Hand-over after visiting the joint equipment workshop of a group of rehabilitation clinics.

Their therapists retrain people who walk slowly after a stroke or a long time in bed. They want a hip walking-assist exoskeleton. It is worn round the waist over clothes, powered at both hips, and helps each thigh forward and back in step. It carries no body weight. The workshop would build, lend and repair 40 a year itself.

What they need:

- At each hip, 4 N·m peak, 2 N·m continuous and up to 400 degrees a second.
- One hour of walking per charge at a mean 22 W. Recharging within three hours, without dismantling, from the chargers they own: 25.2 V, 0.5 A, for six lithium-ion cells in series, with a 5.5 x 2.1 mm plug.
- Hip travel of at least 100 degrees forward, for sitting, and 25 back. Each leg must also move 20 degrees outward and 8 inward.
- With the power off, the wearer walks on without fighting it. One switch on the body takes away all push.
- At most 3 kg with battery. At most 500 mm wide on a standing wearer, so that armchairs still work.
- Standing wearers with hips up to 300 mm across, and 920 to 1,000 mm round at the belt.
- A therapist frees each thigh part with one finger, and can't fit it to the wrong side.
- A helper may pull on a thigh with 150 N against the end of travel. Nothing may come apart; a bent part found at inspection is acceptable.
- Dry indoor use. No cables outside, because hands and clothes catch them.

They hope to stay under 6,000 euros each for parts and labour, first-year tooling included. How it is made, and by whom, is open.

The designer's answer:

**What the hips ask for**

I start at the thigh. If the cuff sits 288 mm below the hip axis, 4 N·m is 4/0.288 = 14 N. That is a gentle push, so stiffness and comfort will size much of this. The hard case is the helper's pull: 150 N x 0.288 m = 43 N·m against the end of travel, eleven times the drive's peak. I carry both cases along the load path.

**Torque without drag**

Width and free walking decide the drive. A direct-drive ring motor would be the freest. A flat outer-rotor kit, 87 mm across with a 6 mm stack, gives 0.45 N·m. To reach 4 N·m at that diameter the stack must grow to about 53 mm, which adds 47 mm per side and takes the wearer well past 500 mm. A 50:1 reducer goes wrong the other way. Even with a rotor of a fifth the inertia, the wearer feels five times the inertia of a 10:1 drive, because the ratio counts squared.

So I take one planetary stage of 10:1 and put it inside the stator, where it adds little length. With module 0.4, a sun of 15 teeth, three planets of 60 and a fixed ring of 135, the ratio is 1 + 135/15 = 10. At 95% efficiency the hip gets 0.45 x 10 x 0.95 = 4.3 N·m. At 400 degrees a second the motor turns at 667 rpm and generates about 14 V, which leaves room under 22.2 V. There is no brake, so the leg turns the motor back when power is off.

The sun's load is 0.45/(3 x 0.003) = 50 N at each mesh. Sun and planets are hobbed and case-hardened, and the ring is broached from tempered steel.

The link runs inward to the thigh, so the cuff's force acts about 108 mm to the side of the output bearings. Two thin bearings, 30 x 42 x 7 mm, stand 8.2 mm apart between centres. At 14 N each sees about 185 N. At 150 N the tilt gives 2.0 kN and the stop's reaction adds 0.6 kN, against a rating of 2.9 kN. Little is left, but an overload here dents the races before anything parts.

One milled 6061 housing includes the hinge neck and carries stator, ring gear and bearings, whose seats share one set-up if the outer bearing's is back-bored. Rotor and pinion come as a unit on a turned end plate. Two dowels guide it in before the magnets reach the stator.

Steel posts end the travel at 110 degrees forward and 30 back. They meet rubber pads in the 7075 output arm. After 4 degrees of squeeze the post lies on metal, so the rubber brakes the swing but needn't hold the helper's 1.4 kN alone.

**A frame that takes torque and follows the waist**

The hips push against a U round the back. A composite U needs a mould and hand work. Milling it from plate turns a slab of about 390 x 155 mm mostly into chips. A bent 6061 tube, 16 x 1.5 mm, needs neither. Its section modulus is 227 mm³, so 4 N·m gives 18 MPa. The 150 N pull has a longer lever up to the tube, about 375 mm with the leg back. That is 56 N·m and 250 MPa, just below yield.

At 40 a year I also avoid moulds for the covers. There are 27 different PA12 pieces. If a simple mould costs 4,000 euros, each shape adds 100 euros per device in the first year, or 2,700 in all, nearly half the price aim. I sinter them from PA12 powder instead and paint what shows. That also allows bosses, ribs and the links' twist without draft.

A 6 mm pin between tube and actuator lets each leg swing 25 degrees out and 10 in. The milled clevis passes hip torque to the tube. Its lugs are 32 mm apart between centres, so 4 N·m gives 125 N at each. On a lever of 21 mm, the rear leg's 10 x 8 mm root sees 20 MPa before its fillet is counted. With the leg back, the 150 N pull gives about 51 N·m at the hinge. This is about 250 MPa. The cuff lies 93 mm inward of the hinge, which also bends the leg sideways and adds about 75. Together they pass 6061's strength, about 310 MPa. The clevis's plug in the tube, 12.85 mm thick, sees about 270 MPa at its root, right at yield. A thicker leg takes room from the cables and covers beside it, and the tube's bore limits the plug, so the clevis must become 7075 before release.

The belt has to carry weight without the stiff frame squeezing the waist. Fixing it straight to the frame would fit one waist only. I hang each side on a leaf of 0.5 mm spring steel, about 30 mm high and set on edge. It is stiff up and down, and bends sideways with the body. At the back, cloth closes the belt and is clamped to the frame, while foam only pads. The front strap sets the girth.

**From hip to thigh, and off again**

Each link starts flat beside the hip, 28 mm wide and 17 mm thick, and twists a quarter turn to lie flat before the thigh. It is PA12: where the link is 10 mm thick, 150 N on a lever of 60 mm gives about 27 MPa, a little over half its strength. The socket round the tongue, cut open for the latch, sees over three times that moment and has yet to be calculated. The cuff swivels 20 degrees each way, so its pad stays flat on the leg.

The link slides over a 20 x 6 mm tongue of the output arm. A screw would be simpler, but needs a tool. A sprung steel pawl drops into a catch in the tongue, and one push of about 7 N lifts it out. The button lies 0.2 mm below its surround, so a flat surface can't press it. A pin under each tongue, off centre and handed, stops the wrong link.

**Power and cables**

The chargers settle the battery's six cells and 22.2 V, and the hour asks for 1.25 Ah. A 1 Ah pack would be 13 mm thick. With the same energy per volume this one needs 13 x 1.25 = 16.3 mm, and gets 16.5. I let it grow in thickness only and make tray and rear cover deeper to suit, so it still fits between the board's end plugs and the cover's ribs keep their depth. The pack lies behind the control board's components at the small of the back, in a tray. Ribs in the rear cover bridge it between two sills of the back shell, so a blow goes into the back pad. A socket under the right shell charges it in place.

The power switch opens the motor supply, and both hips go limp. A watchdog also puts the motor bridges to sleep if the controller hangs, until the assist key is pressed again.

Three cables run inside each arm to a plug in the orange band, then past the hinge pin into the housing. None crosses the driven joint: two Hall sensors on the fixed side read a ring magnet on the carrier.

**Building and repairing**

Each actuator is built first: posts, bearings and gear set, then ring gear, stator, sensor board and output arm, and the rotor unit from the body side. Liners and shells close round the tube, bands and clevises follow, then the actuators are pinned and plugged in. Board, tray and battery enter through the rear opening. Belt and thigh frames come last. An actuator comes off by its plug and hinge pin, once the hanger's bar and the nose covers are off. The battery is reached by four screws on the wearer's side, behind the belt.

**Check against the brief**

- Peak torque: 4.3 N·m by calculation, if the gears reach the assumed 95%. It is to be measured; below 89% the motor's 2.3 A must rise. Speed: the voltage allows it, but with full torque it is to be tested, since the winding's resistance takes part of the room. Continuous 2 N·m needs about half the motor's current; heat is to be tested.
- One hour: met by calculation with a new pack. With 1 Ah, 22.2 Wh against 22 W would be just one hour, missed once the pack fades. The 1.25 Ah pack holds 27.8 Wh new, and still 22.2 Wh at 80% of its capacity. That leaves no margin, and the charging diode keeps the pack just short of full, so it must be replaced earlier. The hour is to be tested.
- Charging: 1.25 Ah at 0.5 A is two and a half hours, which leaves half an hour for the taper. Three hours is to be tested.
- Travel: met, with 110 forward, 30 back, 25 out and 10 in.
- Power-off walking: to be tested on wearers. Switch: met.
- Mass: met by estimate, 2.45 to 2.65 kg.
- Width: met, 445 mm over the domes.
- Hips: met, 340 mm between the actuators. Belt: laid out for 890 to 1,030 mm, fit to be tested.
- One-finger release and handing: met.
- 150 N pull: not met as drawn. Fore and aft, the clevis may take a set or part until it is 7075, and the link's socket is still to be calculated. Sideways, 150 N x 0.35 m = 52 N·m meets the side hinge's stops on a lever of at most 7 mm, which is over 7 kN. Lugs, pin and neck must be worked out for it. Both are then to be tested.
- Dry use and hidden cables: met. There are shields and overlapping covers but no gaskets, so it must stay out of the rain.
- Cost: not costed; parts, labour and tooling must be added up against the 6,000 euros first. The sintered covers, bent tube and bought motor kit serve it.

design.py (build123d, millimetres) builds the pieces and their assembly, and ends with product, the parts list, where each made piece names the folder of its shop programs. Its other words: bodies: what moves as one, the first standing still; joins: how the copies of a body hold; joints: a tree, each at 0 in the pose drawn; stops: copies that meet at the end of a range; couples: gears, screws, belts and cables; springs: their two ends; cables: drawn only; order: each copy with the way it comes from, and how far; show: about six seconds of the product at work; stands: false if it is held, hung or bolted down; yearly: how many are made in a year; spec: the ratings, loads, sizes and flows of such a product; drives: what moves each axis; tools: tool points with their payload. Part 1 of 4:

FILE: design.py
"""Hip walking-assist exoskeleton: a waist frame, two flat hip actuators and two thigh frames."""

import math
from functools import cache

from build123d import *


SIDES = LEFT, RIGHT = -1, 1  # the wearer faces -x
SUB, CUT = Mode.SUBTRACT, Mode.INTERSECT
UP = (Align.CENTER, Align.CENTER, Align.MIN)

# ---- Skeleton
HIP_Z = 353.3  # hip axis above the lower cuff
CLEAR_WIDTH = 340
HINGE_RISE = 62  # side hinge above the hip axis
HINGE_A = 18  # side hinge, out from the actuator's body side
HINGE_Y = CLEAR_WIDTH / 2 + HINGE_A
LINK_LEAD = 26  # the link leaves the disc this far ahead of the thigh
CUFF_DROP, THIGH_Y, SWIVEL_AHEAD = 288, 95, 75
FLEXION, EXTENSION, ABDUCTION, ADDUCTION, SWIVEL = 110, 30, 25, 10, 20
POSE = {LEFT: {"out": 3, "hip": -13, "cuff": 1}, RIGHT: {"out": -3, "hip": 21, "cuff": 5}}
LEAD_IN, M3_CLEAR = 0.3, 3.4

# ---- Frame. It leans forward: in its own axes x runs back, z up.
FRAME_LEAN, TUBE_RISE = 16, 16  # the arms rise by the sum of the two
TUBE_D, TUBE_WALL, TUBE_BEND, TUBE_END = 16, 1.5, 100, 47
TUBE_X, TUBE_Z = 157, 132  # middle of the back run
TUBE_BACK = HINGE_Y - TUBE_BEND
BEND_END = TUBE_BACK + TUBE_BEND * math.pi / 2
WALL, SEAM = 1.8, 0.2
ARM_DEPTH, ARM_THICK, ARM_FULL, ARM_DROP = 40, 30, 2.8, 3  # the arm's middle lies ARM_DROP under the tube's
BAND_AT, BAND_W, BAND_SKEW, BAND_PROUD = 14.5, 9, 6, 1.2  # along the tube's end
# along the tube, inside, outside, bottom, top, widest line, fullness above and below
SHELL_ROWS = [
    (0, 12, 23.5, 15, 153, 96, 4.5, 3.6), (40, 12, 22, 15, 153, 97, 4.5, 3.6), (80, 12, 17.5, 17, 153, 101, 4.3, 3.4),
    (95, 12, 15.5, 20, 152.5, 104, 4.2, 3.2), (110, 12, 14, 28, 152, 108, 4, 3), (125, 12.5, 13, 44, 150.5, 112, 3.7, 2.8),
    (140, 13, 13, 63, 149, 115, 3.4, 2.7), (155, 13.5, 13.5, 78, 147, 117, 3.2, 2.7), (170, 14, 14, 86, 144.5, 117, 3, 2.7),
    (185, 14.5, 14.5, 90, 141, 116, 2.9, 2.8), (200, 15, 15, 91, 137, 114, 2.8, 2.8), (215, 15, 15, 89, 132, 110.5, 2.8, 2.8),
    (230, 15, 15, 85, 127, 106, 2.8, 2.8), (245, 15, 15, 80.6, 122.2, 101.4, 2.8, 2.8), (260, 15, 15, 76.4, 118, 97.2, 2.8, 2.8),
    (275, 15, 15, 72.3, 113.9, 93.1, 2.8, 2.8),
]
GRIP_LINE = [(30, 101), (48, 107), (70, 116), (94, 125), (112, 129), (128, 126), (140, 116), (148, 98), (150, 78)]
LINER_SEAM = 104  # the back shell ends here
SHELL_SCREWS = [(24, 28), (76, 30), (20, 145.5), (76, 145.5), (127, 68), (150, 141), (176, 99), (222, 94.5)]  # along the tube, height
SADDLES = [44, 132, 238]  # ribs that clamp the tube
COVER_L, COVER_H, COVER_Z, COVER_CORNER = 232, 102, 84, 43
COVER_X, COVER_CROWN, COVER_SKIRT, COVER_EDGE = 192.5, 383.5, 12.5, 5
COVER_GAP, LEDGE_W, LEDGE_T = 0.4, 4, 3  # the cover's skirt stands on a ledge of the shells
COVER_POSTS, POST_FOOT, POST_FLOOR = [(a * 90, COVER_Z + b * 32) for a in (-1, 1) for b in (-1, 1)], 156, 2.5
COVER_BAND, COVER_STEP = 6, 0.6  # the rim round its face
COVER_RIBS, RIB_T, RIB_GAP, RIB_SPUR = [k * 12 for k in range(-4, 5)], 3, 0.5, 2
SILL_AT, SILL_T, SILL_L, ROOF_L, SILL_SLOT, DRAIN_D = 33.6, 2.4, 100, 148, 8, 3  # two walls beside the board carry the cover's ribs
SWITCH_AT, LAMPS_AT = (127, 97), (142.5, 101)  # on the right
JACK_AT, JACK_THREAD, JACK_WALL = (163.6, 40, 20), 8, 3  # the charging socket, under the right shell
HARNESS_W, HARNESS_H, HARNESS_DROP, HARNESS_BACK, HARNESS_OUT = 17, 6.6, 11, 6, 10  # each actuator's plug, in the band

# ---- Nose covers, about the side hinge: height, front, back, half thickness, fullness at the back
NOSE_ROWS = [
    (-10, -30, 14, 8, 6), (-8.5, -35, 19, 11.5, 6), (-4, -39.5, 23, 14.3, 6), (3, -40.5, 23.5, 15, 6), (10, -39, 23.5, 15, 5.5),
    (18, -36, 23.5, 15, 4.5), (24, -32.5, 26, 15, 3.6), (30, -28.5, 32.7, 15, 3), (38, -21.5, 45.5, 15, 2.8),
    (48, -10.5, 61.5, 15, 2.8), (58, 2.5, 77.5, 15, 2.8), (68, 18, 93.5, 15, 2.8),
]
NOSE_GAP_W, NOSE_GAP_Z = 43, -4  # the neck swings in this gap
NOSE_SCREWS, NOSE_HOLE = [(-29, 11.5), (-4, 16)], 2.5
CAP_D, CAP_FROM, CAP_TO = 18, 23.9, 33

# ---- Electronics bay, in the frame's axes
BOARD_L, BOARD_H, BOARD_T, BOARD_X, BOARD_Z = 140, 66, 1.6, 152.5, 82
BOARD_HOLES = [(a * 50, b * 24) for a in (-1, 1) for b in (-1, 1)]
PHASE_PLUG, HALL_PLUG, ANGLE_PLUG = (64, 0), (64, -13.5), (64, 13)  # at both ends of the board
BATTERY_PLUG, SWITCH_PLUG, LAMP_PLUG, CHARGE_PLUG = (63, -27), (63, 27), (38, 28), (31, -27.5)
BATTERY_L, BATTERY_H, BATTERY_T = 108, 56, 16.5
TRAY_X, TRAY_WALL, TRAY_PLAY = 163, 1.6, 0.4
CELL_PAD_L, CELL_PAD_H, CELL_PAD_T, CELL_PAD_SQUEEZED = 100, 44, 3, 2  # the pack may be thicker, or swell, by 1.5 mm
LAMP_BOARD_L, LAMP_BOARD_W, LAMP_BOARD_AT = 36, 15, 4.5
LAMPS, ASSIST_KEY, LAMP_SCREWS = [(7.5, k * 4.7) for k in (-1, 0, 1)], (-7, 0), [(k * 14.5, 0) for k in (-1, 1)]
SMALL_BOARD_T, BOARD_CORNER = 1.0, 2

# ---- Actuator. Its z runs out from the body side, its y up the neck.
CASE_D, CASE_FROM, CASE_TO, CASE_WALL, CASE_EDGE, CASE_MOUTH = 100, 9, 32, 1.3, 6, 82
RIM_D, RIM_FLOOR, GUARD_TONGUE = 106, 1, 7.9
BARB, BARB_RAMP, BARB_ARM_T, BARB_ARM_Z, BARB_ARM_TURNS, BARB_GAP = 0.5, 50, 2, (3.3, 6.6), (-15, 2.5), 1.1  # on with 25 N, off with 35
NECK_W, NECK_BLEND, SHROUD_FROM, SHROUD_TOP = 38, 4, 26.3, 60
RING_D, RING_FROM, RING_TOP = 83, 32.6, 44.3
DOME_D, DOME_BASE, DOME_RISE, DOME_SKIRT, DOME_T = 65, 44, 8.5, 2.2, 0.8
TAB_END, TAB_W, TAB_ROOT, TAB_BLEND, RING_EDGE = 57, 29, 33, 9, 5
# Housing
HOUSING_BORE, HOUSING_OD, HOUSING_FROM, FRONT_FROM, FRONT_TO = 88.6, 92, 6, 24, 26
LID_SCREWS, LID_PCD, LID_BOSS_R, LID_TAP, LID_HOLE = 6, 92.8, 2.1, 6, 2.4
GUIDE_D, GUIDE_L, GUIDE_TURNS, GUIDE_PLAY, GUIDE_LEAD = 2.5, 12, (15, 195), 0.1, 0.2  # two dowels lead the rotor in before its magnets reach the stator
STATOR_SEAT, STATOR_SHOULDER, RING_SEAT, RING_CLEAR = 61, 63, 58, 55
OUT_BEARING = (30, 42, 7)
OUT_BEARING_Z, OUT_RIB_T, OUT_RIB_BORE, OUT_BOSS_D, OUT_BOSS_TO = 25.5, 1.2, 39, 47, 40.2
OUT_BEARING_2_Z = OUT_BEARING_Z + OUT_BEARING[2] + OUT_RIB_T
FLANGE_Z = OUT_BEARING_2_Z + OUT_BEARING[2]
NECK_FROM, KNUCKLE_W, KNUCKLE_TOP, CABLE_SLOT, CABLE_FROM, CABLE_FLOOR = 10, 23.8, 7, 12, 34, 16
MOTOR_CABLE, SENSOR_CABLE, CABLE_Z, GROMMET_AT, GROMMET_T, GROMMET_SQUEEZE = 3, 2.2, 23.2, 46.5, 3, 0.4
STOP_R, STOP_BOSS_D, STOP_BOSS_TO, STOP_WEB = 34.5, 9, 32.5, 5
POST_D, POST_IN, POST_HEAD, POST_HEAD_H = 5, 8, 7, 7  # for 150 N at the cuff, 1.4 kN here
CASE_SCREW_TURNS, CASE_BOSS_D, CASE_BOSS_TO, CASE_TAB_W, CASE_TAB_T = (135, 200, 270), 7, 29.5, 8, 1.5
SENSOR_Z, SENSOR_RADII, SENSOR_SPAN, SENSOR_SCREWS = 27.3, (24.2, 38), 104, [(31, -12), (31, 12)]
SENSOR_R, SENSOR_TURNS = 27, (-45, 45)  # over the magnet's rim, where its axial field is 45 mT
# Motor kit: 36 slots, 42 poles
STATOR_OD, STACK, STACK_Z, END_WINDING, SLOTS, POLES = 80, 6, 13, 2.8, 36, 42
AIR_GAP, ROTOR_OD, YOKE_ID, YOKE_FROM, YOKE_TO = 0.5, 87, 84, 8.1, 19.5
# End plate and rotor
PLATE_D, PLATE_FROM, PLATE_TO, PLATE_POCKET, HUB_D, HUB_FROM, HUB_TO = 97, 4.4, 6.8, 1.2, 20, 1, 13.8
ROTOR_BEARING = (8, 16, 5)
ROTOR_BEARING_Z, ROTOR_GROOVE, ROTOR_GROOVE_W, ROTOR_RING_W, ROTOR_RING_T = 2, 16.6, 0.56, 1.14, 0.46
ROTOR_SEAT_Z = ROTOR_BEARING_Z + 2 * ROTOR_BEARING[2]
CUP_FROM, CUP_TO, HAT_BORE, HAT_OD, HAT_FLOOR, HAT_TOP, CUP_HUB_D, CUP_HUB_TO, CUP_BORE = 7.3, 9.5, 21.2, 24, 14.3, 15.5, 10.4, 16, 7
# Planetary stage, 10:1
MODULE, SUN, PLANET, RING, SHIFT, BACKLASH, PLANETS = 0.4, 15, 60, 135, 0.3, 0.03, 3
RATIO = 1 + RING / SUN
ORBIT, RING_TIP = MODULE * (SUN + PLANET) / 2, MODULE * (RING / 2 - SHIFT - 1)
PLANET_BEARING, PLANET_SEAT = (4, 9, 4), 8.988  # N6; the bearing goes in with retaining compound
LIP_D, LIP_BORE, LIP_T, TOOTH_LEAD = 12, 8, 0.4, 0.4
PLANET_Z, GEAR_Z, GEAR_W, SUN_SHANK, SUN_SHANK_L = 16.5, 16, 5, 4, 6
PIN_HEAD_D, PIN_HEAD, PIN_IN = 5.4, 0.7, 3.2
RING_PIN_D, RING_PIN_L, RING_PIN_R, RING_NOTCH_DEEP = 2, 6, 29.3, 2
CARRIER_FROM, MAGNET_OD, MAGNET_ID, MAGNET_Z, MAGNET_T = 21, 52, 44, 21.8, 1.6
MAGNET_SEAT = MAGNET_ID - 0.5  # the ring is centred on shims and bonded with neutral silicone, which lets the warm carrier grow inside it
PILOT_D, PILOT_L, FLANGE_PCD, FLANGE_SCREWS, DOWEL_D, DOWEL_IN = 14, 2, 22, 6, 3, 3.5
PRESS, GROUND_PRESS, SLIP, BOND = 0.03, 0.02, 0.03, 0.05  # fits on the diameter
# Output arm
ARM_FLANGE_D, CLAMP_R, ARM_UNDER, ARM_TOP, CRANK_FROM, CRANK_TO = 36, 16.5, 41, 44.8, 24.2, 28.5
TONGUE_W, TONGUE_T, TONGUE_L, TONGUE_Z, TONGUE_CORNER, TONGUE_LEAD = 20, 6, 35, 33, 1.5, 0.6
KEY_D, KEY_L, KEY_OUT, KEY_ASIDE, KEY_AT = 2, 6, 2, 6, 88  # a pin under the tongue lets only that side's link on
ARM_BORE, RING_SCREW_R, RING_SCREW_TURNS, RING_PAD_D, RING_PAD_T = 10, 14.3, (30, 150, 270), 8, 2.3  # three screws hold the output cover
LINK_MOUTH = TAB_END + 0.5
TONGUE_END, TONGUE_TOP = LINK_MOUTH + TONGUE_L, TONGUE_Z + TONGUE_T
BUFFER_L, BUFFER_T, BUFFER_H, BUFFER_CORNER, BUFFER_AT, BUFFER_PROUD = 10, 4.5, 5, 2.2, 32.5, 1  # a pad in each flank of the arm
BUFFER_FACE, BUFFER_Z = TONGUE_W / 2 + BUFFER_PROUD, TONGUE_TOP - BUFFER_H
STOP_OVERRUN, STOP_SEAT_D = 4, 7.4  # the hip runs this many degrees into the pad; then the post lies in a seat under it
STOP_CLEAR = math.degrees(math.asin((BUFFER_FACE + POST_HEAD / 2) / STOP_R))
STOP_ANGLES = (LINK_LEAD - EXTENSION - STOP_CLEAR, LINK_LEAD + FLEXION + STOP_CLEAR)  # forward from straight down
# Side hinge
HINGE_PIN, HINGE_HEAD, BUSH_OD, BUSH_SEAT, BUSH_L, BUSH_FLANGE = 6, 9, 8, 7.98, 6, 12
LUG_IN, LUG_OUT, LUG_DOWN, CLEVIS_T, LEG_T, PLUG_L, PLUG_SCREW_AT = 13, 19, 6.5, 14, 8, 22, 12
LEG_UNDER, LEG_TOP, LEG_RELIEF = 11, 15, 0.5  # the clevis's rear leg; the fillet at its root lies behind the tube's shoulder, clear of the plug's cutter

# ---- Thigh link: ahead, out from the middle, down, width, thickness, twist, fullness
LINK_ROWS = [
    (50.9, 205, 104.5, 28, 17, 2, 4), (59, 201, 123, 27.5, 17.5, 5, 4), (66.5, 194, 142, 27, 17.5, 10, 3.8),
    (73, 184, 162, 26, 17, 18, 3.6), (78.3, 171.5, 182, 25, 16, 32, 3.4), (82.2, 157.5, 201, 25, 14, 54, 3.2),
    (84.8, 142.5, 220, 26, 12, 71, 3.2), (86.2, 128, 238, 26, 10, 81, 3.2), (86.5, 115, 255, 25, 8.5, 87, 3.2),
    (86, 104, 272, 23, 7.5, 89, 3), (85, THIGH_Y, CUFF_DROP, 20, 7, 90, 2.8),
]
LINK_W, LINK_T, LINK_A, SOCKET_PLAY = 28, 17, 36.5, 0.2
RAIL_L, RAIL_WEB, RAIL_LIP, RAIL_LIP_T, RAIL_GLUE = 34, 1.5, 1.6, 1, 0.1
TIP_D, TIP_T, TIP_AHEAD = 29, 9, 85.5
BUTTON_FROM, BUTTON_TO, BUTTON_W, BUTTON_TOP = 71.5, 80, 16, 46.4
BEZEL_AT, BEZEL_L, BEZEL_W, BEZEL_FROM, BEZEL_TO, DISH_R, DISH_DEEP = 77, 32, 20.5, 44, 46.6, 28, 1.6
PAWL_AT, PAWL_A, PAWL_T, PAWL_PIN, PAWL_PIN_L, PAWL_HOLE, PAWL_PIN_SEAT, CHEEK_T = 82.5, 41.8, 3, 2, 24, 2.1, 2.05, 1.4
CATCH_AT, CATCH_W, CATCH_DEEP, CATCH_PLAY, LATCH_SWING = 90, 9, 1.4, 0.35, 16
SPRING_AT, SPRING_D, SPRING_WIRE, SPRING_SEAT, SPRING_FITTED, SPRING_FREE = 74.5, 3.6, 0.4, 40, 5.4, 7.2  # 7 N at the button
BUTTON_UNDER = PAWL_A + ((PAWL_AT - BUTTON_FROM) * math.sin(math.radians(LATCH_SWING)) + SPRING_SEAT - PAWL_A) / math.cos(math.radians(LATCH_SWING))  # its edge is the stop

# ---- Cuff, about the thigh's axis
THIGH_R, PAD_T, THIGH_PLATE_T = 63.5, 5, 3
STRAP_W, STRAP_T, STRAP_SLOT, BAR_D = 50, 1.5, 52, 4.6
HEM, STITCH_W, STITCH_DEEP, FLAP_LIFT = 3.5, 1, 0.15, 22  # a flap lifts off the strap this many degrees from its bar
BAR_R = THIGH_R + STRAP_T + BAR_D / 2 + 0.3
BAR_TAIL_R, BAR_TAIL_TURN, BAR_TAIL_D = 66.2, 6.5, 2  # each bar is a wedge that fills the strap's fold
OUTER_BAR, INNER_BAR, OUTER_FLAP, INNER_FLAP, CLIP_ANGLE = 33, 43, 114, 96, 39  # degrees from straight ahead
CLIP_L, CLIP_W, CLIP_R, CLIP_T, CLIP_RIM, CLIP_FACE = 60, 30, 72, 2.5, 3, 0.6
HOOK_W, HOOK_BACK, HOOK_POST, HOOK_REACH, HOOK_T, HOOK_PLAY, HOOK_CHEEK = 20, -3.2, 3, 4, 2.4, 0.3, 2  # the clip hooks on the plate
LOCK_ANGLE, LOCK_W, LOCK_T, LOCK_SLIT, LOCK_ROOT, LOCK_TOOTH, LOCK_DEEP = 23, 8, 2.2, 0.6, -21, (1, 9), 1.4  # the plate's sprung lock: 2.2 mm and about 8 N by thumb
SWIVEL_PIN, SWIVEL_PIN_L, SWIVEL_LUG_W, SWIVEL_LUG_H, SWIVEL_LUG_L, EAR_T = 3, 16, 8, 14, 4.5, 4
THIGH_PAD_ROWS = [(0, 17), (12, 32), (24, 44), (36, 52), (50, 54), (70, 55)]  # along the pad to its middle, half height

# ---- Belt, in the frame's axes
BELT_FRONT, BELT_REAR = (0, -45, 105), (54.5, -68, 82)  # centre and radius of its two curves, left half: 290 wide inside, and 260 to 315 in use
BELT_START, BELT_LEAD, BELT_TAIL = 194, 34, 54
BELT_T, FACING_T, BINDING, WEB_T, DOUBLER_T, HANGER_T = 5, 1, 5, 1.2, 2, 0.5
BELT_ROWS = [  # along the belt, lower edge, upper edge, foam that shows under the facing
    (0, 102, 139, 5), (16, 96, 144, 5), (34, 93, 148, 5), (60, 92, 153, 5), (90, 93, 163, 5), (120, 87, 170, 0.5), (150, 73, 173, 0.5), (172, 71, 175, 3),
    (198, 73, 174, 5), (224, 77, 171, 5), (254, 71, 166, 5), (284, 56, 160, 5), (314, 38, 153, 5), (348, 28, 150, 5), (402, 28, 148, 5),
]
FACING_SEAM, LOOP_TACKS, SIDE_LOOP_TACKS, TAIL_HEM = 93, (4, 30), (21, 33), 5  # rows of stitches, from the end of each
BACK_PAD_L, BACK_PAD_H, BACK_PAD_Z, BACK_PAD_T, BACK_PLATE_T, BACK_FACE = 170, 136, 89, 4, 2, 144.5
BACK_FACING_L, BACK_FACING_H, BACK_WINDOW, CLAMP_W, CLAMP_T, CLAMP_END = 106, 110, 40, 27, 1.5, 7
BACK_SCREWS = [(a * 9, z) for a in (-1, 1) for z in (44, 119.5)]  # a driver reaches them between the belt's halves
FRONT_STRAP_W, FRONT_STRAP_Z, FRONT_CURVE, FRONT_TAIL = 30, 127, 60, 62  # each tail runs on this far past the belt's curve
BUCKLE_TURN, LOOP_SEWN, DOUBLER_TURNS = 222, (242.5, 262), (243, 258)  # degrees on the front curve
DOUBLER_TOP, ANCHOR_T, ANCHOR_BAR_T, ANCHOR_FOOT = 111.5, 3, 1.8, -54  # ahead of this the anchor stands on the facing
ANCHOR_LINE = [(-64, 147), (-33, 147), (-32, 119), (-24, 110), (-32, 82), (-45, 85), (-73, 99), (-66, 114)]
ANCHOR_WINDOW = [(-59, 143), (-38, 143), (-39, 128), (-49, 109), (-53, 94), (-66, 101), (-60, 114)]
RIVETS = [(253.5, 105.5), (249.5, 91)]  # degrees on the front curve, height
RIVET_HOLE, RIVET_ROOM, WASHER_T = 3.2, 8, 0.5
RIVET_GRIP = WASHER_T + FACING_T + DOUBLER_T + HANGER_T + ANCHOR_T
BUCKLE_W, BUCKLE_H, BUCKLE_L, BUCKLE_SOCKET, BUCKLE_SLOT, BUCKLE_BAR, BUCKLE_WALL, BUCKLE_RING = 36, 8, 55, 35, 3.8, 3.6, 1.4, 6.5
BUCKLE_CROWN, BUCKLE_BALL = 1.5, 24
PLUG_BAR_D, PLUG_BARS = 3.4, [(10.8, 5.3), (18.2, 2.1)]  # the ladder lock's high lock bar and low end bar: along the plug, above its back
SIDE_STRAP_W, SIDE_STRAP_Z, SLIDER_X, SIDE_TAIL = 25, 143, 40, 254.5  # the tail ends here on the front curve
HANGER_START, HANGER_BEND, HANGER_ROOT, HANGER_END = 245, 20, 55, 67  # degrees on the front curve; its bend, and its flat end along x
HANGER_ROWS = [  # along it, lower edge, upper edge
    (0, 91, 104), (2, 87.5, 107.5), (8, 84.5, 111), (22, 77.5, 111), (38, 73.5, 105.5), (57, 74, 104), (82, 77, 109), (108, 81, 115), (115, 81.5, 114.5), (120, 85, 111),
]
HANGER_SCREWS, HANGER_SLEEVE_D, HANGER_SLEEVE_L = [(-20.5, 13), (-17.5, 24)], 7, 13.2  # about the side hinge
HANGER_BAR_T, LEAF_SCREWS = 2, [(61, 88), (61, 108)]
HANGER_BAR_LINE, HANGER_BAR_WINDOW = [(-8, 71), (66, 82), (66, 115), (4, 93)], [(12, 80), (55, 86.5), (55, 105), (15, 91)]


# ======== Helpers


def polar(r, degrees, centre=(0, 0)):
    return (centre[0] + r * math.cos(math.radians(degrees)), centre[1] + r * math.sin(math.radians(degrees)))


def rod(d, z0, z1, mode=Mode.ADD):
    """A cylinder on the current locations' z, from z0 to z1."""
    with Locations((0, 0, min(z0, z1))):
        Cylinder(d / 2, abs(z1 - z0), align=UP, mode=mode)


def block(xs, ys, zs, mode=Mode.ADD):
    with Locations([tuple((a + b) / 2 for a, b in (xs, ys, zs))]):
        Box(*(abs(b - a) for a, b in (xs, ys, zs)), mode=mode)


def mouth(d, z, way, size=LEAD_IN):
    """The lead-in of a bore that opens at z toward way."""
    radii = (d / 2, d / 2 + size)[::way]
    with Locations((0, 0, z - way * size / 2)):
        Cone(*radii, size, mode=SUB)


def drilled(d, z0, z1):
    """A blind hole from z0 to z1, with the drill's point."""
    way, point = 1 if z1 > z0 else -1, d / 2 * math.tan(math.radians(20))
    rod(d, z0, z1, SUB)
    with Locations((0, 0, z1 + way * point / 2)):
        Cone(*(d / 2, 0)[::way], point, mode=SUB)


def broken(points):
    """The outline with a chamfer at each corner that has a third number."""
    out = []
    for k, p in enumerate(points):
        for q in (points[k - 1], points[(k + 1) % len(points)]) if len(p) > 2 else (None,):
            f = p[2] / math.dist(p[:2], q[:2]) if q else 0
            out.append((p[0] + f * (q[0] - p[0]), p[1] + f * (q[1] - p[1])) if q else p)
    return out


def outline(points, plane=Plane.XY, radius=0):
    """A sketch through the points; radius rounds all its corners."""
    with BuildSketch(plane) as sketch:
        Polygon(*broken(points), align=None)
        if radius:
            fillet(sketch.vertices(), radius)
    return sketch.sketch


def turned(points, mode=Mode.ADD):
    revolve(outline(points, Plane.XZ), Axis.Z, mode=mode)


def wedge(head, tail):
    """The outline round two circles, each (x, y, radius)."""
    heading = math.degrees(math.atan2(tail[1] - head[1], tail[0] - head[0]))
    spread = math.degrees(math.acos((head[2] - tail[2]) / math.dist(head[:2], tail[:2])))
    a, b, c = (polar(head[2], heading + turn, head) for turn in (spread, 180, -spread))
    d, e, f = (polar(tail[2], heading + turn, tail) for turn in (-spread, 0, spread))
    return Face(Wire([Edge.make_three_point_arc(a, b, c), Edge.make_line(c, d), Edge.make_three_point_arc(d, e, f), Edge.make_line(f, a)]))


def corners(sketch, *places):
    return [sketch.vertices().sort_by_distance((*p, 0))[0] for p in places]


def blend(rows, x):
    """The row at x, on curves that pass through the given rows and never overshoot them."""
    rates = [[(v - u) / (b[0] - a[0]) for u, v in zip(a, b)] for a, b in zip(rows, rows[1:])]
    slopes = [rates[0], *([2 * p * q / (p + q) if p * q > 0 else 0 for p, q in zip(a, b)] for a, b in zip(rates, rates[1:])), rates[-1]]
    k = min(max(sum(r[0] <= x for r in rows) - 1, 0), len(rows) - 2)
    h = rows[k + 1][0] - rows[k][0]
    t = (x - rows[k][0]) / h
    return [(1 + 2 * t) * (1 - t) ** 2 * a + t * (1 - t) ** 2 * h * p + t * t * (3 - 2 * t) * b + t * t * (t - 1) * h * q
            for a, b, p, q in zip(rows[k], rows[k + 1], slopes[k], slopes[k + 1])]


def steps(a, b, count):
    return [a + (b - a) * k / count for k in range(count + 1)]


def oval(plane, left, right, down, up, n_down, n_up, count=14):
    """A closed section about the plane's origin, in a lower and an upper half. n: 2 is an ellipse, 5 nearly square."""
    halves = []
    for way, high, n in ((-1, down, n_down), (1, up, n_up)):
        unit = [Vector(polar(way, turn)) for turn in steps(0, 180, count)]
        unit = [p / (abs(p.X) ** n + abs(p.Y) ** n) ** (1 / n) for p in unit]
        points = [plane.from_local_coords((p.X * (right if p.X > 0 else left), p.Y * high, 0)) for p in unit]
        rise = plane.y_dir * way * high * math.pi / count
        halves.append(Edge.make_spline(points, [rise, -rise], parameters=list(range(count + 1)), scale=False))
    return Wire(halves)


def thinned(rows, x, i, wall):
    """What a wall takes off column i of the rows at x: more where that side slopes."""
    return wall * math.hypot(1, (blend(rows, x + 1)[i] - blend(rows, x - 1)[i]) / 2)


def route(*pulleys):
    """The middle line of a strap that runs round pulleys (x, y, radius; + turns left, 0 is an end).
    Gives its stretches as (start, heading, length, radius); a straight has radius 0."""
    runs = []
    for a, b in zip(pulleys, pulleys[1:]):
        far = math.dist(a[:2], b[:2])
        heading = math.degrees(math.atan2(b[1] - a[1], b[0] - a[0]) - math.asin((b[2] - a[2]) / far))
        runs.append((polar(a[2], heading - 90, a), heading, math.sqrt(far ** 2 - (b[2] - a[2]) ** 2), 0))
    out = runs[:1]
    for (start, heading, length, _), after, pulley in zip(runs, runs[1:], pulleys[1:]):
        turn = (after[1] - heading) * math.copysign(1, pulley[2]) % 360
        out += [(polar(length, heading, start), heading, math.radians(turn) * abs(pulley[2]), pulley[2]), after]
    return out


def off(pulley, degrees, run):
    """A strap's end: run mm on from where it leaves the pulley (before it meets it, if negative)."""
    return (*polar(run, degrees + math.copysign(90, pulley[2]), polar(abs(pulley[2]), degrees, pulley)), 0)


def along(path, s, side=0):
    """Place and heading at s along a route, side mm to its left."""
    for k, (start, heading, length, radius) in enumerate(path):
        if s <= length or k == len(path) - 1:
            turned_to = heading + (math.degrees(s / radius) if radius else 0)
            at = polar(radius, turned_to - 90, polar(radius, heading + 90, start)) if radius else polar(s, heading, start)
            return polar(side, turned_to + 90, at), turned_to
        s -= length


def length_of(path):
    return sum(stretch[2] for stretch in path)


def ribbon(path, thick, z0, z1):
    """A strap of even width on a route."""
    edges, s = [], 0
    for _, _, length, radius in path:
        for side in (-thick / 2, thick / 2):
            a, b, c = ((*along(path, s + length * f, side)[0], z0) for f in (0, 0.5, 1))
            edges.append(Edge.make_three_point_arc(a, b, c) if radius else Edge.make_line(a, c))
        s += length
    edges += [Edge.make_line(*((*along(path, end, side)[0], z0) for side in (-thick / 2, thick / 2))) for end in (0, s)]
    return Solid.extrude(Face(Wire.combine(edges)[0]), (0, 0, z1 - z0))


def shaped(path, thick, edges_at, count):
    """What a strap of changing width keeps: edges_at(s) gives its lower and upper edge."""
    sections = []
    for s in steps(-0.5, length_of(path) + 0.5, count):
        (a, _), (b, _), (z0, z1) = along(path, s, -thick), along(path, s, thick), edges_at(s)
        sections.append(Wire.make_polygon([(*a, z0), (*b, z0), (*b, z1), (*a, z1)]))
    return Solid.make_loft(sections)


def mirrored(piece):
    with BuildPart() as other:
        add(piece)
        mirror(about=Plane.XZ, mode=Mode.REPLACE)
    return other.part


# ======== Places

FRAME = Pos(0, 0, HIP_Z) * Rot(0, -FRAME_LEAN, 0)
TUBE = Pos(TUBE_X, 0, TUBE_Z) * Rot(0, -TUBE_RISE, 0)  # in the frame's axes
BAND = TUBE * Pos(-TUBE_BEND - BAND_AT, -HINGE_Y, -ARM_DROP) * Rot(0, -BAND_SKEW, 0)  # left; x runs up the arm
ARM_RISE = FRAME_LEAN + TUBE_RISE


def hinge_at(side):
    return Pos(0, side * HINGE_Y, HIP_Z + HINGE_RISE)


def hip_at(side):
    return hinge_at(side) * Rot(side * POSE[side]["out"], 0, 0) * Pos(0, -side * HINGE_Y, -HINGE_RISE)


def disc_at(side):
    return Location(Plane((0, side * CLEAR_WIDTH / 2, 0), x_dir=(-side, 0, 0), z_dir=(0, side, 0)))


def actuator_at(side):
    return hip_at(side) * disc_at(side)


def output_turn(side):
    return side * (POSE[side]["hip"] + LINK_LEAD)


def output_at(side):
    """The tongue points along -y."""
    return actuator_at(side) * Rot(0, 0, output_turn(side))


def thigh_at(side):
    return hip_at(side) * Rot(0, POSE[side]["hip"], 0)


def cuff_at(side):
    """The right cuff is the left one turned over."""
    swivel = Pos(-SWIVEL_AHEAD, side * THIGH_Y, -CUFF_DROP) * Rot(0, POSE[side]["cuff"], 0)
    return thigh_at(side) * swivel * Pos(SWIVEL_AHEAD, 0, 0) * Rot(0 if side == LEFT else 180, 0, 0)


def on_tube(s):
    """The tube's middle and heading at s from the middle of the back, in the tube's axes; left is negative."""
    side, run = math.copysign(1, s), abs(s)
    turn = min(max(run - TUBE_BACK, 0) / TUBE_BEND, math.pi / 2)
    x, y = TUBE_BEND * (math.cos(turn) - 1) - max(run - BEND_END, 0), min(run, TUBE_BACK) + TUBE_BEND * math.sin(turn)
    return Vector(x, side * y, 0), Vector(-side * math.sin(turn), math.cos(turn), 0)


def station(s, height=0):
    """The frame's cross plane at s, in the frame's axes: x points away from the wearer, y up."""
    at, heading = on_tube(s)
    normal = Vector(heading.Y, -heading.X * math.cos(math.radians(TUBE_RISE)), 0).normalized()
    centre = (TUBE * Pos(at)).position
    return Plane((centre.X, centre.Y, height), x_dir=normal, z_dir=normal.cross(Vector(0, 0, 1)))


def outward(s, height):
    """A place on the shells' parting whose z points away from the wearer and whose y is up."""
    cross = station(s, height)
    return Location(Plane(cross.origin, x_dir=-cross.z_dir, z_dir=cross.x_dir))


def tube_height(s):
    return (TUBE * Pos(on_tube(s)[0])).position.Z


# ======== Frame and shells


def tube_line():
    end = BEND_END + TUBE_END
    a, b, c, d, e, f, g, h = (on_tube(side * s)[0] for side in SIDES for s in (end, BEND_END, (BEND_END + TUBE_BACK) / 2, TUBE_BACK))
    return Wire([Edge.make_line(a, b), Edge.make_three_point_arc(b, c, d), Edge.make_line(d, h), Edge.make_three_point_arc(h, g, f), Edge.make_line(f, e)])


@cache
def tube_body(d):
    line = tube_line()
    return Solid.sweep(Face(Wire.make_circle(d / 2, Plane(line @ 0, z_dir=line % 0))), line)


def make_frame_tube():
    with BuildPart() as tube:
        add(tube_body(TUBE_D))
        add(tube_body(TUBE_D - 2 * TUBE_WALL), mode=SUB)
        with Locations([on_tube(side * (BEND_END + TUBE_END - PLUG_SCREW_AT))[0] for side in SIDES]):
            rod(M3_CLEAR, 0, TUBE_D, SUB)
    return tube.part


@cache
def shell_body(wall=0.0):
    """The skin of the whole U, or the room inside it."""
    sections, rows = [], [(-row[0], *row[1:]) for row in SHELL_ROWS[:0:-1]] + SHELL_ROWS
    for s in steps(rows[0][0], rows[-1][0], 36):
        _, inside, outside, bottom, top, widest, n_up, n_down = blend(rows, s)
        below, above = (thinned(rows, s, i, wall) for i in (3, 4))
        sections.append(oval(station(s, widest), inside - wall, outside - wall, widest - bottom - below, top - widest - above, n_down, n_up))
    return Solid.make_loft(sections)


@cache
def within_parting():
    """All that lies on the wearer's side of the shells' parting."""
    a, b, c, d, e, f = (station(side * s).origin for side in SIDES for s in (BEND_END + TUBE_END, BEND_END, TUBE_BACK))
    squash = TUBE_BEND * math.cos(math.radians(TUBE_RISE))
    arcs = [Edge.make_ellipse(squash, TUBE_BEND, Plane((TUBE_X - squash, side * TUBE_BACK, 0)), *angles) for side, angles in ((LEFT, (270, 360)), (RIGHT, (0, 90)))]
    edges = [Edge.make_line(*pair) for pair in ((a, b), (c, f), (e, d), (d, a))]
    return Solid.extrude(Face(Wire.combine(edges + arcs)[0]), (0, 0, 200))


def crown(drop):
    """The ball on which the rear cover lies, drop mm under its face."""
    return Solid.make_sphere(COVER_CROWN - drop, Plane((COVER_X - COVER_CROWN, 0, COVER_Z), x_dir=(-1, 0, 0), z_dir=(0, 0, 1)))


def cover_prism(grow):
    with BuildSketch(Plane.YZ.offset(TUBE_X - 10)) as sketch:
        with Locations((0, COVER_Z)):
            RectangleRounded(COVER_L + 2 * grow, COVER_H + 2 * grow, COVER_CORNER + grow)
    return Solid.extrude(sketch.sketch.face(), (60, 0, 0))


def grip_prism(grow):
    """The grey grip's share of the left arm, seen from the side."""
    line = Edge.make_spline([Vector(x + grow * (z < 120 < x), -250, z + grow * (z > 90)) for x, z in GRIP_LINE])
    (x0, _), (x1, z1) = GRIP_LINE[0], GRIP_LINE[-1]
    rest = [line @ 1, Vector(x1 - 14 + grow, -250, z1 - 24), Vector(x0, -250, z1 - 24), line @ 0]
    return Solid.extrude(Face(Wire([line, *(Edge.make_line(a, b) for a, b in zip(rest, rest[1:]))])), (0, 150, 0))


def board_at():
    """The control board's underside; its x runs to the right."""
    return Location(Plane.YZ.offset(BOARD_X)) * Pos(0, BOARD_Z, 0)


def jack_at():
    """The face that carries the charging socket; z points down."""
    return Pos(*JACK_AT) * Rot(180, 0, 0)


def shell_screws(side):
    return [outward(side * s, z) for s, z in SHELL_SCREWS]


@cache
def hollow_frame():
    """The whole hollow U with its bosses and saddles, before it is parted."""
    screws = shell_screws(LEFT) + shell_screws(RIGHT)
    saddles = [TUBE * Location(Plane(at, x_dir=heading, z_dir=(0, 0, 1))) for s in SADDLES for at, heading in (on_tube(-s), on_tube(s))]
    with BuildPart() as room:
        add(shell_body(WALL))
        add(cover_prism(COVER_GAP + WALL + SEAM).cut(cover_prism(-LEDGE_W - 1), crown(COVER_SKIRT + LEDGE_T)), mode=SUB)
        with Locations(screws):
            rod(7.5, -30, -0.5, SUB)
            rod(5.5, -1, 30, SUB)
        with Locations(saddles):
            Box(3, 60, TUBE_D + 5, mode=SUB)
        with Locations(board_at()), Locations(BOARD_HOLES):
            rod(7, -15, 0, SUB)
        with Locations(Plane.YZ.offset(BACK_FACE)), Locations(BACK_SCREWS):
            rod(7, 0, 11, SUB)
        with Locations(Plane.YZ.offset(POST_FOOT)), Locations(COVER_POSTS):
            rod(9, -20, 0, SUB)
    with BuildPart() as frame:
        add(shell_body())
        add(room.part, mode=SUB)
        add(tube_body(TUBE_D).moved(TUBE), mode=SUB)
        with Locations(saddles):  # their mouths are eased, so that each shell goes on in one move
            Box(4, 8, TUBE_D + 1.5, mode=SUB)
        with Locations(BAND, BAND * Pos(0, 2 * HINGE_Y, 0)):
            block((-40, WALL - BAND_W / 2), (-30, 30), (-40, 40), SUB)
    return frame.part


@cache
def outer_half():
    with BuildPart() as half:
        add(hollow_frame())
        block((0, 250), (-250, -SEAM / 2), (0, 200), CUT)  # left and right shell meet in the middle of the back
        add(within_parting(), mode=SUB)
        with Locations(shell_screws(LEFT)):
            rod(1.8, 0, 7.2, SUB)
    return half.part


@cache
def inner_half():
    with BuildPart() as half:
        add(hollow_frame())
        add(within_parting(), mode=CUT)
        with Locations(shell_screws(LEFT) + shell_screws(RIGHT)):
            rod(2.6, -4, 0, SUB)
            rod(4.8, -30, -3, SUB)
    return half.part


@cache
def make_left_shell():
    with BuildPart() as shell:
        add(outer_half())
        add(grip_prism(SEAM * 2), mode=SUB)
        add(cover_prism(COVER_GAP).cut(crown(COVER_SKIRT + SEAM)), mode=SUB)
        add(cover_prism(-LEDGE_W).cut(crown(COVER_SKIRT + LEDGE_T + 1)), mode=SUB)
    return shell.part


def switch_at():
    """The face that carries the power switch."""
    s, z = SWITCH_AT
    return outward(s, z) * Pos(0, 0, blend(SHELL_ROWS, s)[2] + 0.4) * Rot(0, 0, 90)


def lamp_board_at():
    return outward(*LAMPS_AT) * Pos(0, 0, LAMP_BOARD_AT) * Rot(0, 0, 90)


def make_right_shell():
    """It carries the power switch, the assist key, the lamps and the charging socket"""
    wall_at = blend(SHELL_ROWS, LAMPS_AT[0])[2] - WALL - LAMP_BOARD_AT
    with BuildPart() as well:
        with Locations(jack_at()):
            block((TUBE_X - JACK_AT[0], 20), (-8, 8), (-JACK_WALL, 10))
        add(shell_body(WALL / 2), mode=CUT)
    with BuildPart() as shell:
        add(mirrored(make_left_shell()))
        add(well.part)
        with Locations(jack_at()):
            rod(10.6, 0, 10, SUB)
            rod(JACK_THREAD + 0.3, -JACK_WALL, 0, SUB)
        with Locations(switch_at()):  # snap-in cut-out 19.2 x 12.9 of a 21 x 15 rocker switch
            block((-12, 12), (-9, 9), (-2.6, 0))
            block((-9.6, 9.6), (-6.45, 6.45), (-18, 1), SUB)
        with Locations(lamp_board_at()):
            with Locations(LAMP_SCREWS):
                rod(5, SMALL_BOARD_T, wall_at + 0.6)
                rod(1.8, 0, 7, SUB)
            with Locations(LAMPS):
                rod(3.2, 0, 20, SUB)
            with Locations(ASSIST_KEY):  # the key's stem stands in a dish for the finger
                rod(4.4, 0, 20, SUB)
                with Locations((0, 0, wall_at + WALL + 14)):
                    Sphere(14.8, rotation=(90, 0, 0), mode=SUB)
    return shell.part


@cache
def make_left_grip():
    with BuildPart() as grip:
        add(outer_half())
        add(grip_prism(0), mode=CUT)
    return grip.part


def make_right_grip():
    return mirrored(make_left_grip())


def make_back_shell():
    """Its two sills take a blow on the rear cover past the pack, into the back pad. The upper one is also a roof: what drips through the top seams runs off beside the board."""
    with BuildPart() as sills:
        with Locations(board_at()):
            for way, length in ((1, ROOF_L), (-1, SILL_L)):
                block((-length / 2, length / 2), (way * SILL_AT, way * (SILL_AT + SILL_T)), (-10, RIBS_FROM - SEAM))
            block((CHARGE_PLUG[0] - SILL_SLOT / 2 - 1, CHARGE_PLUG[0] + SILL_SLOT / 2 - 1), (-BOARD_H, 0), (0, 60), SUB)  # for the charging socket's plug
        add(crown(WALL + COVER_STEP + SEAM), mode=CUT)
        add(within_parting().cut(shell_body(WALL / 2)), mode=SUB)
    with BuildPart() as shell:
        add(inner_half())
        block((100, 200), (-LINER_SEAM, LINER_SEAM), (0, 200), CUT)
        add(sills.part)
        with Locations((TUBE_X - DRAIN_D, 0)):
            rod(DRAIN_D, 0, COVER_Z - COVER_H / 2, SUB)
        with Locations(Plane.YZ.offset(BACK_FACE)), Locations(BACK_SCREWS):
            rod(9, 0, 2)
            rod(2.4, 0, 10, SUB)
        with Locations(Plane.YZ.offset(POST_FOOT)), Locations(COVER_POSTS):
            rod(3.2, -POST_FLOOR, 0, SUB)
            rod(6, -20, -POST_FLOOR, SUB)
        with Locations(board_at()), Locations(BOARD_HOLES):
            rod(2.4, -6.3, 0, SUB)
    return shell.part


@cache
def make_left_liner():
    with BuildPart() as liner:
        add(inner_half())
        block((0, 200), (-250, -LINER_SEAM - SEAM), (0, 200), CUT)
    return liner.part


def make_right_liner():
    return mirrored(make_left_liner())


TRAY_L, TRAY_H = (size + 2 * (TRAY_PLAY + TRAY_WALL) for size in (BATTERY_L, BATTERY_H))
TRAY_FROM = TRAY_X - BOARD_X  # the tray's underside above the board's


PACK_TOP = TRAY_FROM + TRAY_WALL + BATTERY_T
RIBS_FROM = PACK_TOP + CELL_PAD_SQUEEZED
TRAY_DEEP = RIBS_FROM - RIB_GAP - TRAY_FROM

def make_rear_cover():
    """Screwed on from the wearer's side; it comes off for service only."""
    with BuildPart() as inside:
        with Locations(board_at()):  # the ribs bridge the pack from sill to sill, and a spur on each side keeps the sill upright
            block((COVER_RIBS[0], COVER_RIBS[-1]), (-RIB_T / 2, RIB_T / 2), (RIBS_FROM, 60))
            with Locations([(y, 0) for y in COVER_RIBS]):
                block((-RIB_T / 2, RIB_T / 2), (-SILL_AT - SILL_T - 3, SILL_AT + SILL_T + 3), (RIBS_FROM - RIB_SPUR, 60))
            for ys in ((-TRAY_H / 2 - RIB_GAP, TRAY_H / 2 + RIB_GAP), *((way * (SILL_AT - LEAD_IN), way * (SILL_AT + SILL_T + LEAD_IN)) for way in (-1, 1))):
                block((-COVER_L, COVER_L), ys, (0, RIBS_FROM), SUB)
        with Locations(Plane.YZ.offset(POST_FOOT)), Locations(COVER_POSTS):
            rod(7, 0, 40)
            rod(2.4, 0, 8.5, SUB)
        add(crown(WALL / 2), mode=CUT)
    with BuildPart() as room:
        add(cover_prism(-WALL - 0.4))
        add(crown(WALL + COVER_STEP), mode=CUT)
        fillet(room.faces().filter_by(GeomType.SPHERE)[0].edges(), COVER_EDGE - WALL)
    with BuildPart() as cover:
        add(cover_prism(0))
        add(crown(COVER_STEP), mode=CUT)
        fillet(cover.faces().filter_by(GeomType.SPHERE)[0].edges(), COVER_EDGE)
        add(cover_prism(-COVER_BAND).intersect(crown(0)))
        add(room.part, mode=SUB)
        add(crown(COVER_SKIRT), mode=SUB)
        add(inside.part)
    return cover.part


def make_battery_tray():
    """Stands over the control board on its four screws"""
    with BuildPart() as tray:
        with BuildSketch(Plane.XY.offset(TRAY_FROM)):
            RectangleRounded(TRAY_L, TRAY_H, 4)
        extrude(amount=TRAY_DEEP)
        with BuildSketch(Plane.XY.offset(TRAY_FROM + TRAY_WALL)):
            RectangleRounded(TRAY_L - 2 * TRAY_WALL, TRAY_H - 2 * TRAY_WALL, 2.4)
        extrude(amount=TRAY_DEEP, mode=SUB)
        with BuildSketch(Plane.XY.offset(TRAY_FROM)):
            with GridLocations(28, 0, 3, 1):
                RectangleRounded(22, 38, 4)  # air passes from the board
        extrude(amount=TRAY_WALL, mode=SUB)
        with Locations(BOARD_HOLES):
            rod(8, BOARD_T, TRAY_FROM + TRAY_WALL)
            rod(3.2, 0, 10, SUB)
            rod(6, BOARD_T + 2.2, 30, SUB)
        block((TRAY_L / 2 - 3, TRAY_L), (-21, -11), (TRAY_FROM + 3, RIBS_FROM), SUB)  # way out for the battery's lead
        with Locations([(way * TRAY_L / 2, 0, PACK_TOP) for way in (-1, 1)]):  # fingers reach the pack's ends
            Box(2 * TRAY_WALL + 2, 16, 14, mode=SUB)
    return tray.part


def make_battery_pad():
    with BuildPart() as pad:
        with BuildSketch():
            RectangleRounded(CELL_PAD_L, CELL_PAD_H, 4)
        extrude(amount=CELL_PAD_T)
    return pad.part


def arm_section(x, grow):
    """The arm's outline on a plane parallel to the band, x along the arm from its middle."""
    skew = math.radians(BAND_SKEW)
    half, deep = ARM_THICK / 2 + grow, ARM_DEPTH / 2 / math.cos(skew) + grow
    return Face(oval(Plane((x, 0, -x * math.tan(skew)), x_dir=(0, 1, 0), z_dir=(1, 0, 0)), half, half, deep, deep, ARM_FULL, ARM_FULL))


HARNESS = Pos(-BAND_W / 2, 0, -HARNESS_DROP) * Location(Plane((0, 0, 0), x_dir=(0, 1, 0), z_dir=(-1, 0, 0)))  # in the band's axes; z points into the nose


def make_band():
    """Slides on over the tube, ties the three shells of the arm together and carries the harness's socket."""
    with BuildPart() as band:
        loft([arm_section(x, BAND_PROUD) for x in (-BAND_W / 2, BAND_W / 2)])
        loft([arm_section(x, 0.25) for x in (WALL - BAND_W / 2, BAND_W)], mode=SUB)
        with BuildSketch(Plane(Rot(0, BAND_SKEW, 0) * Location(Plane.YZ))):
            with Locations((0, ARM_DROP)):
                Circle(TUBE_D / 2 + 0.1)
        extrude(amount=BAND_W, both=True, mode=SUB)
        with Locations(HARNESS):
            Box(HARNESS_W + 0.3, HARNESS_H + 0.3, 3 * WALL, mode=SUB)
    return band.part


# ======== Side hinge; these pieces lie about the hinge, square to the ground

TUBE_TIP = hinge_at(LEFT).inverse() * FRAME * TUBE * Pos(on_tube(-BEND_END - TUBE_END)[0])  # x runs up the tube
NOSE_END = hinge_at(LEFT).inverse() * FRAME * BAND


def nose_body(wall=0.0):
    sections, first = [], NOSE_ROWS[0][0] + wall
    for z in [first + k for k in (0, 1, 2.5, 4.5, 7)] + steps(first + 10.5, NOSE_ROWS[-1][0], 14):
        _, front, back, half, n_back = blend(NOSE_ROWS, z)
        front, back, half = front + min(thinned(NOSE_ROWS, z, 1, wall), 2.2 * wall), back - min(thinned(NOSE_ROWS, z, 2, wall), 2.2 * wall), half - thinned(NOSE_ROWS, z, 3, wall)
        sections.append(oval(Plane(((front + back) / 2, 0, z), x_dir=(0, -1, 0), z_dir=(0, 0, 1)), half, half, *[(back - front) / 2] * 2, ARM_FULL, n_back))
    return Solid.make_loft(sections)


def nose_screws():
    """z points toward the wearer, on the left."""
    return [Location(Plane((x, 0, z), z_dir=(0, 1, 0))) for x, z in NOSE_SCREWS]


def hanger_screws():
    """On the clevis's inner face; z points toward the wearer, on the left."""
    return [Location(Plane((x, LEG_T / 2, z), z_dir=(0, 1, 0))) for x, z in HANGER_SCREWS]


@cache
def hollow_nose():
    with BuildPart() as room:
        add(nose_body(WALL))
        with Locations(nose_screws()):
            rod(7.5, LEG_T / 2, 20, SUB)
            rod(5.5, -LEG_T / 2, -20, SUB)
    with BuildPart() as nose:
        add(nose_body())
        add(room.part, mode=SUB)
        with Locations(NOSE_END):
            block((-BAND_W / 2, 100), (-30, 30), (-60, 60), SUB)
        block((-NOSE_GAP_W / 2, NOSE_GAP_W), (-20, 20), (-20, NOSE_GAP_Z), SUB)
        with Locations([Rot(angle, 0, 0) for angle in steps(-ABDUCTION, ADDUCTION, 3)]):  # the neck's swing
            block((-NECK_W / 2 - CASE_WALL - 0.3, NECK_W / 2 + CASE_WALL + 0.3), (HINGE_A - SHROUD_FROM - CASE_WALL - 0.3, HINGE_A - GUARD_TONGUE + 0.3), (-30, SHROUD_TOP - HINGE_RISE + 0.5), SUB)
        with Locations(Plane.YZ):
            rod(12, LUG_IN, CAP_TO, SUB)
    return nose.part


@cache
def make_left_nose():
    with BuildPart() as nose:
        add(hollow_nose())
        block((-60, 60), (-20, -SEAM / 2), (-20, 80), CUT)
        with Locations(nose_screws()):
            rod(1.8, 0, -11.3, SUB)
    return nose.part


def make_right_nose():
    return mirrored(make_left_nose())


@cache
def make_left_nose_liner():
    with BuildPart() as liner:
        add(hollow_nose())
        block((-60, 60), (SEAM / 2, 20), (-20, 80), CUT)
        with Locations(nose_screws()):
            rod(2.6, 0, 20, SUB)
            rod(4.8, LEG_T / 2 + 1.5, 20, SUB)
        with Locations(hanger_screws()):  # the hanger's sleeves pass clear
            rod(HANGER_SLEEVE_D + 0.4, 0, 20, SUB)
    return liner.part


def make_right_nose_liner():
    return mirrored(make_left_nose_liner())


def make_hinge_cap():
    """Bonded on the pin's head; it comes out with the pin."""
    with BuildPart() as cap:
        rod(CAP_D, CAP_FROM, CAP_TO)
        fillet(cap.edges().group_by(Axis.Z)[-1], 6.5)
        rod(HINGE_HEAD + 0.2, CAP_FROM, CAP_TO - 3, SUB)
        mouth(HINGE_HEAD + 0.2, CAP_FROM, -1)
    return cap.part


HINGE_PIN_PROFILE = [
    (0, 3 - CAP_TO), (HINGE_HEAD / 2, 3 - CAP_TO, LEAD_IN), (HINGE_HEAD / 2, -LUG_OUT), ((HINGE_PIN - SLIP) / 2, -LUG_OUT), ((HINGE_PIN - SLIP) / 2, LUG_OUT + 0.1),
    (2.5, LUG_OUT + 0.1), (2.5, LUG_OUT + 0.85), ((HINGE_PIN - SLIP) / 2, LUG_OUT + 0.85), ((HINGE_PIN - SLIP) / 2, LUG_OUT + 2.5, 0.5), (0, LUG_OUT + 2.5),
]


def make_hinge_pin():
    """The groove takes a DIN 6799 clip 5"""
    with BuildPart() as pin:
        turned(HINGE_PIN_PROFILE)
    return pin.part


def by_tube(x, z):
    """A point of the clevis's side view, measured from the tube's end."""
    at = (TUBE_TIP * Pos(x, 0, z)).position
    return (at.X, at.Z)


PLUG_D, PLUG_EDGE = TUBE_D - 2 * TUBE_WALL - 0.15, 0.5


def make_clevis():
    """Its plug is bonded and screwed in the tube; the lugs' undersides are the hinge's stops, and the hanger is screwed to its front leg"""
    side, head = Plane.XZ, TUBE_D / 2 + 0.5
    root = by_tube(-LEG_RELIEF, -head - 2)
    with BuildPart() as clevis:
        with BuildSketch(side) as shape:
            Polygon((-LUG_OUT, -LUG_DOWN), (-LUG_IN, -LUG_DOWN), (-LUG_IN, LEG_UNDER), (LUG_IN, LEG_UNDER), (LUG_IN, -LUG_DOWN), (LUG_OUT, -LUG_DOWN), (LUG_OUT, LEG_TOP),
                    root, by_tube(0, -head), by_tube(0, head), by_tube(-7, head), (-33, 15), (-33, 8), (-LUG_OUT, 8), align=None)
            fillet(corners(shape, (-LUG_IN, LEG_UNDER), (LUG_IN, LEG_UNDER), (LUG_OUT, LEG_TOP), root, by_tube(-7, head), (-33, 15), (-33, 8), (-LUG_OUT, 8)), 3.2)
        extrude(amount=CLEVIS_T / 2, both=True)
        for way in (-1, 1):  # the legs are thinned for the harness and the covers' bosses
            extrude(outline([(-40, 7), (30, 7), (30, 30), by_tube(0, -head + 1), by_tube(-5, -head + 1), by_tube(-5, 20), (-40, 30)], side.offset(way * LEG_T / 2)), CLEVIS_T, dir=(0, -way, 0), mode=SUB)
        with Locations(TUBE_TIP * Location(Plane.YZ)):
            rod(PLUG_D, 0, PLUG_L - PLUG_EDGE)
            with Locations((0, 0, PLUG_L - PLUG_EDGE)):
                Cone(PLUG_D / 2, PLUG_D / 2 - PLUG_EDGE, PLUG_EDGE, align=UP)
        with Locations(TUBE_TIP * Pos(PLUG_SCREW_AT, 0, 0)):
            rod(3, -TUBE_D / 2, TUBE_D / 2, SUB)
        with Locations(Plane.YZ):
            rod(HINGE_PIN, -LUG_OUT, LUG_OUT, SUB)
            mouth(HINGE_PIN, LUG_OUT, 1)
        with Locations(nose_screws()):
            rod(NOSE_HOLE, -CLEVIS_T, CLEVIS_T, SUB)
        with Locations(hanger_screws()):
            rod(3, -LEG_T, 0, SUB)
    return clevis.part


# ======== Actuator

# At each end of the side hinge's travel the lugs' undersides lie flat on one slope of the neck's two shoulders.
SHOULDER_RIDGE = polar(LUG_DOWN / math.cos(math.radians((ABDUCTION + ADDUCTION) / 2)), 180 + (ABDUCTION - ADDUCTION) / 2, (HINGE_RISE, HINGE_A))  # y, z
SHOULDER_SLOPES = [polar(12, -ADDUCTION - 90, SHOULDER_RIDGE), SHOULDER_RIDGE, polar(12, ABDUCTION + 90, SHOULDER_RIDGE)]
LUG_SWEEP = HINGE_RISE - LUG_DOWN * math.cos(math.radians(ABDUCTION)) - CLEVIS_T / 2 * math.sin(math.radians(ABDUCTION))
LID_TURNS = [90 + 360 * k / LID_SCREWS for k in range(LID_SCREWS)]
LID_PLACES, GUIDE_PLACES = ([polar(LID_PCD / 2, turn) for turn in turns] for turns in (LID_TURNS, GUIDE_TURNS))
GUIDE_SEAT, GUIDE_HOLE, GUIDE_HOLE_TO = GUIDE_D - GROUND_PRESS, GUIDE_D + GUIDE_PLAY, PLATE_FROM + GUIDE_L + 0.6
CASE_SCREWS = [polar(STOP_R, turn) for turn in CASE_SCREW_TURNS]
MILL_R = 3.2


def stop_places(side):
    """Where the stop posts stand on that side; the other side's holes stay empty."""
    return [polar(STOP_R, side * angle - 90) for angle in STOP_ANGLES]


def stop_bosses():
    """The bearings' boss, with a web out to the boss of each stop post."""
    with BuildSketch(Plane.XY.offset(FRONT_TO)) as shape:
        Circle(OUT_BOSS_D / 2)
        with Locations([Rot(0, 0, side * angle - 90) for side in SIDES for angle in STOP_ANGLES]):
            Rectangle(STOP_R, STOP_WEB, align=(Align.MIN, Align.CENTER))
            with Locations((STOP_R, 0)):
                Circle(STOP_BOSS_D / 2)
        fillet([v for v in shape.vertices() if math.hypot(v.X, v.Y) < STOP_R and abs(v.Y) > 0.1], MILL_R)
    return shape.sketch


def housing_outline(neck):
    """The drum with its bosses for screws and dowels, with or without its neck."""
    with BuildSketch() as shape:
        Circle(HOUSING_OD / 2)
        with Locations([Pos(*polar(LID_PCD / 2, turn)) * Rot(0, 0, turn + 180) for turn in (*LID_TURNS, *GUIDE_TURNS)]):
            Circle(LID_BOSS_R)
        if neck:
            Rectangle(NECK_W - 0.4, SHOULDER_RIDGE[0] + 0.5, align=(Align.CENTER, Align.MIN))
        fillet([v for v in shape.vertices() if abs(math.hypot(v.X, v.Y) - HOUSING_OD / 2) < 1e-4 and abs(v.Y) > 0.1], MILL_R)
        if neck:
            Rectangle(KNUCKLE_W, HINGE_RISE + KNUCKLE_TOP, align=(Align.CENTER, Align.MIN))
            with Locations((0, HINGE_RISE + KNUCKLE_TOP)):
                SlotCenterToCenter(26, CABLE_SLOT, rotation=90, mode=SUB)
    return shape.sketch
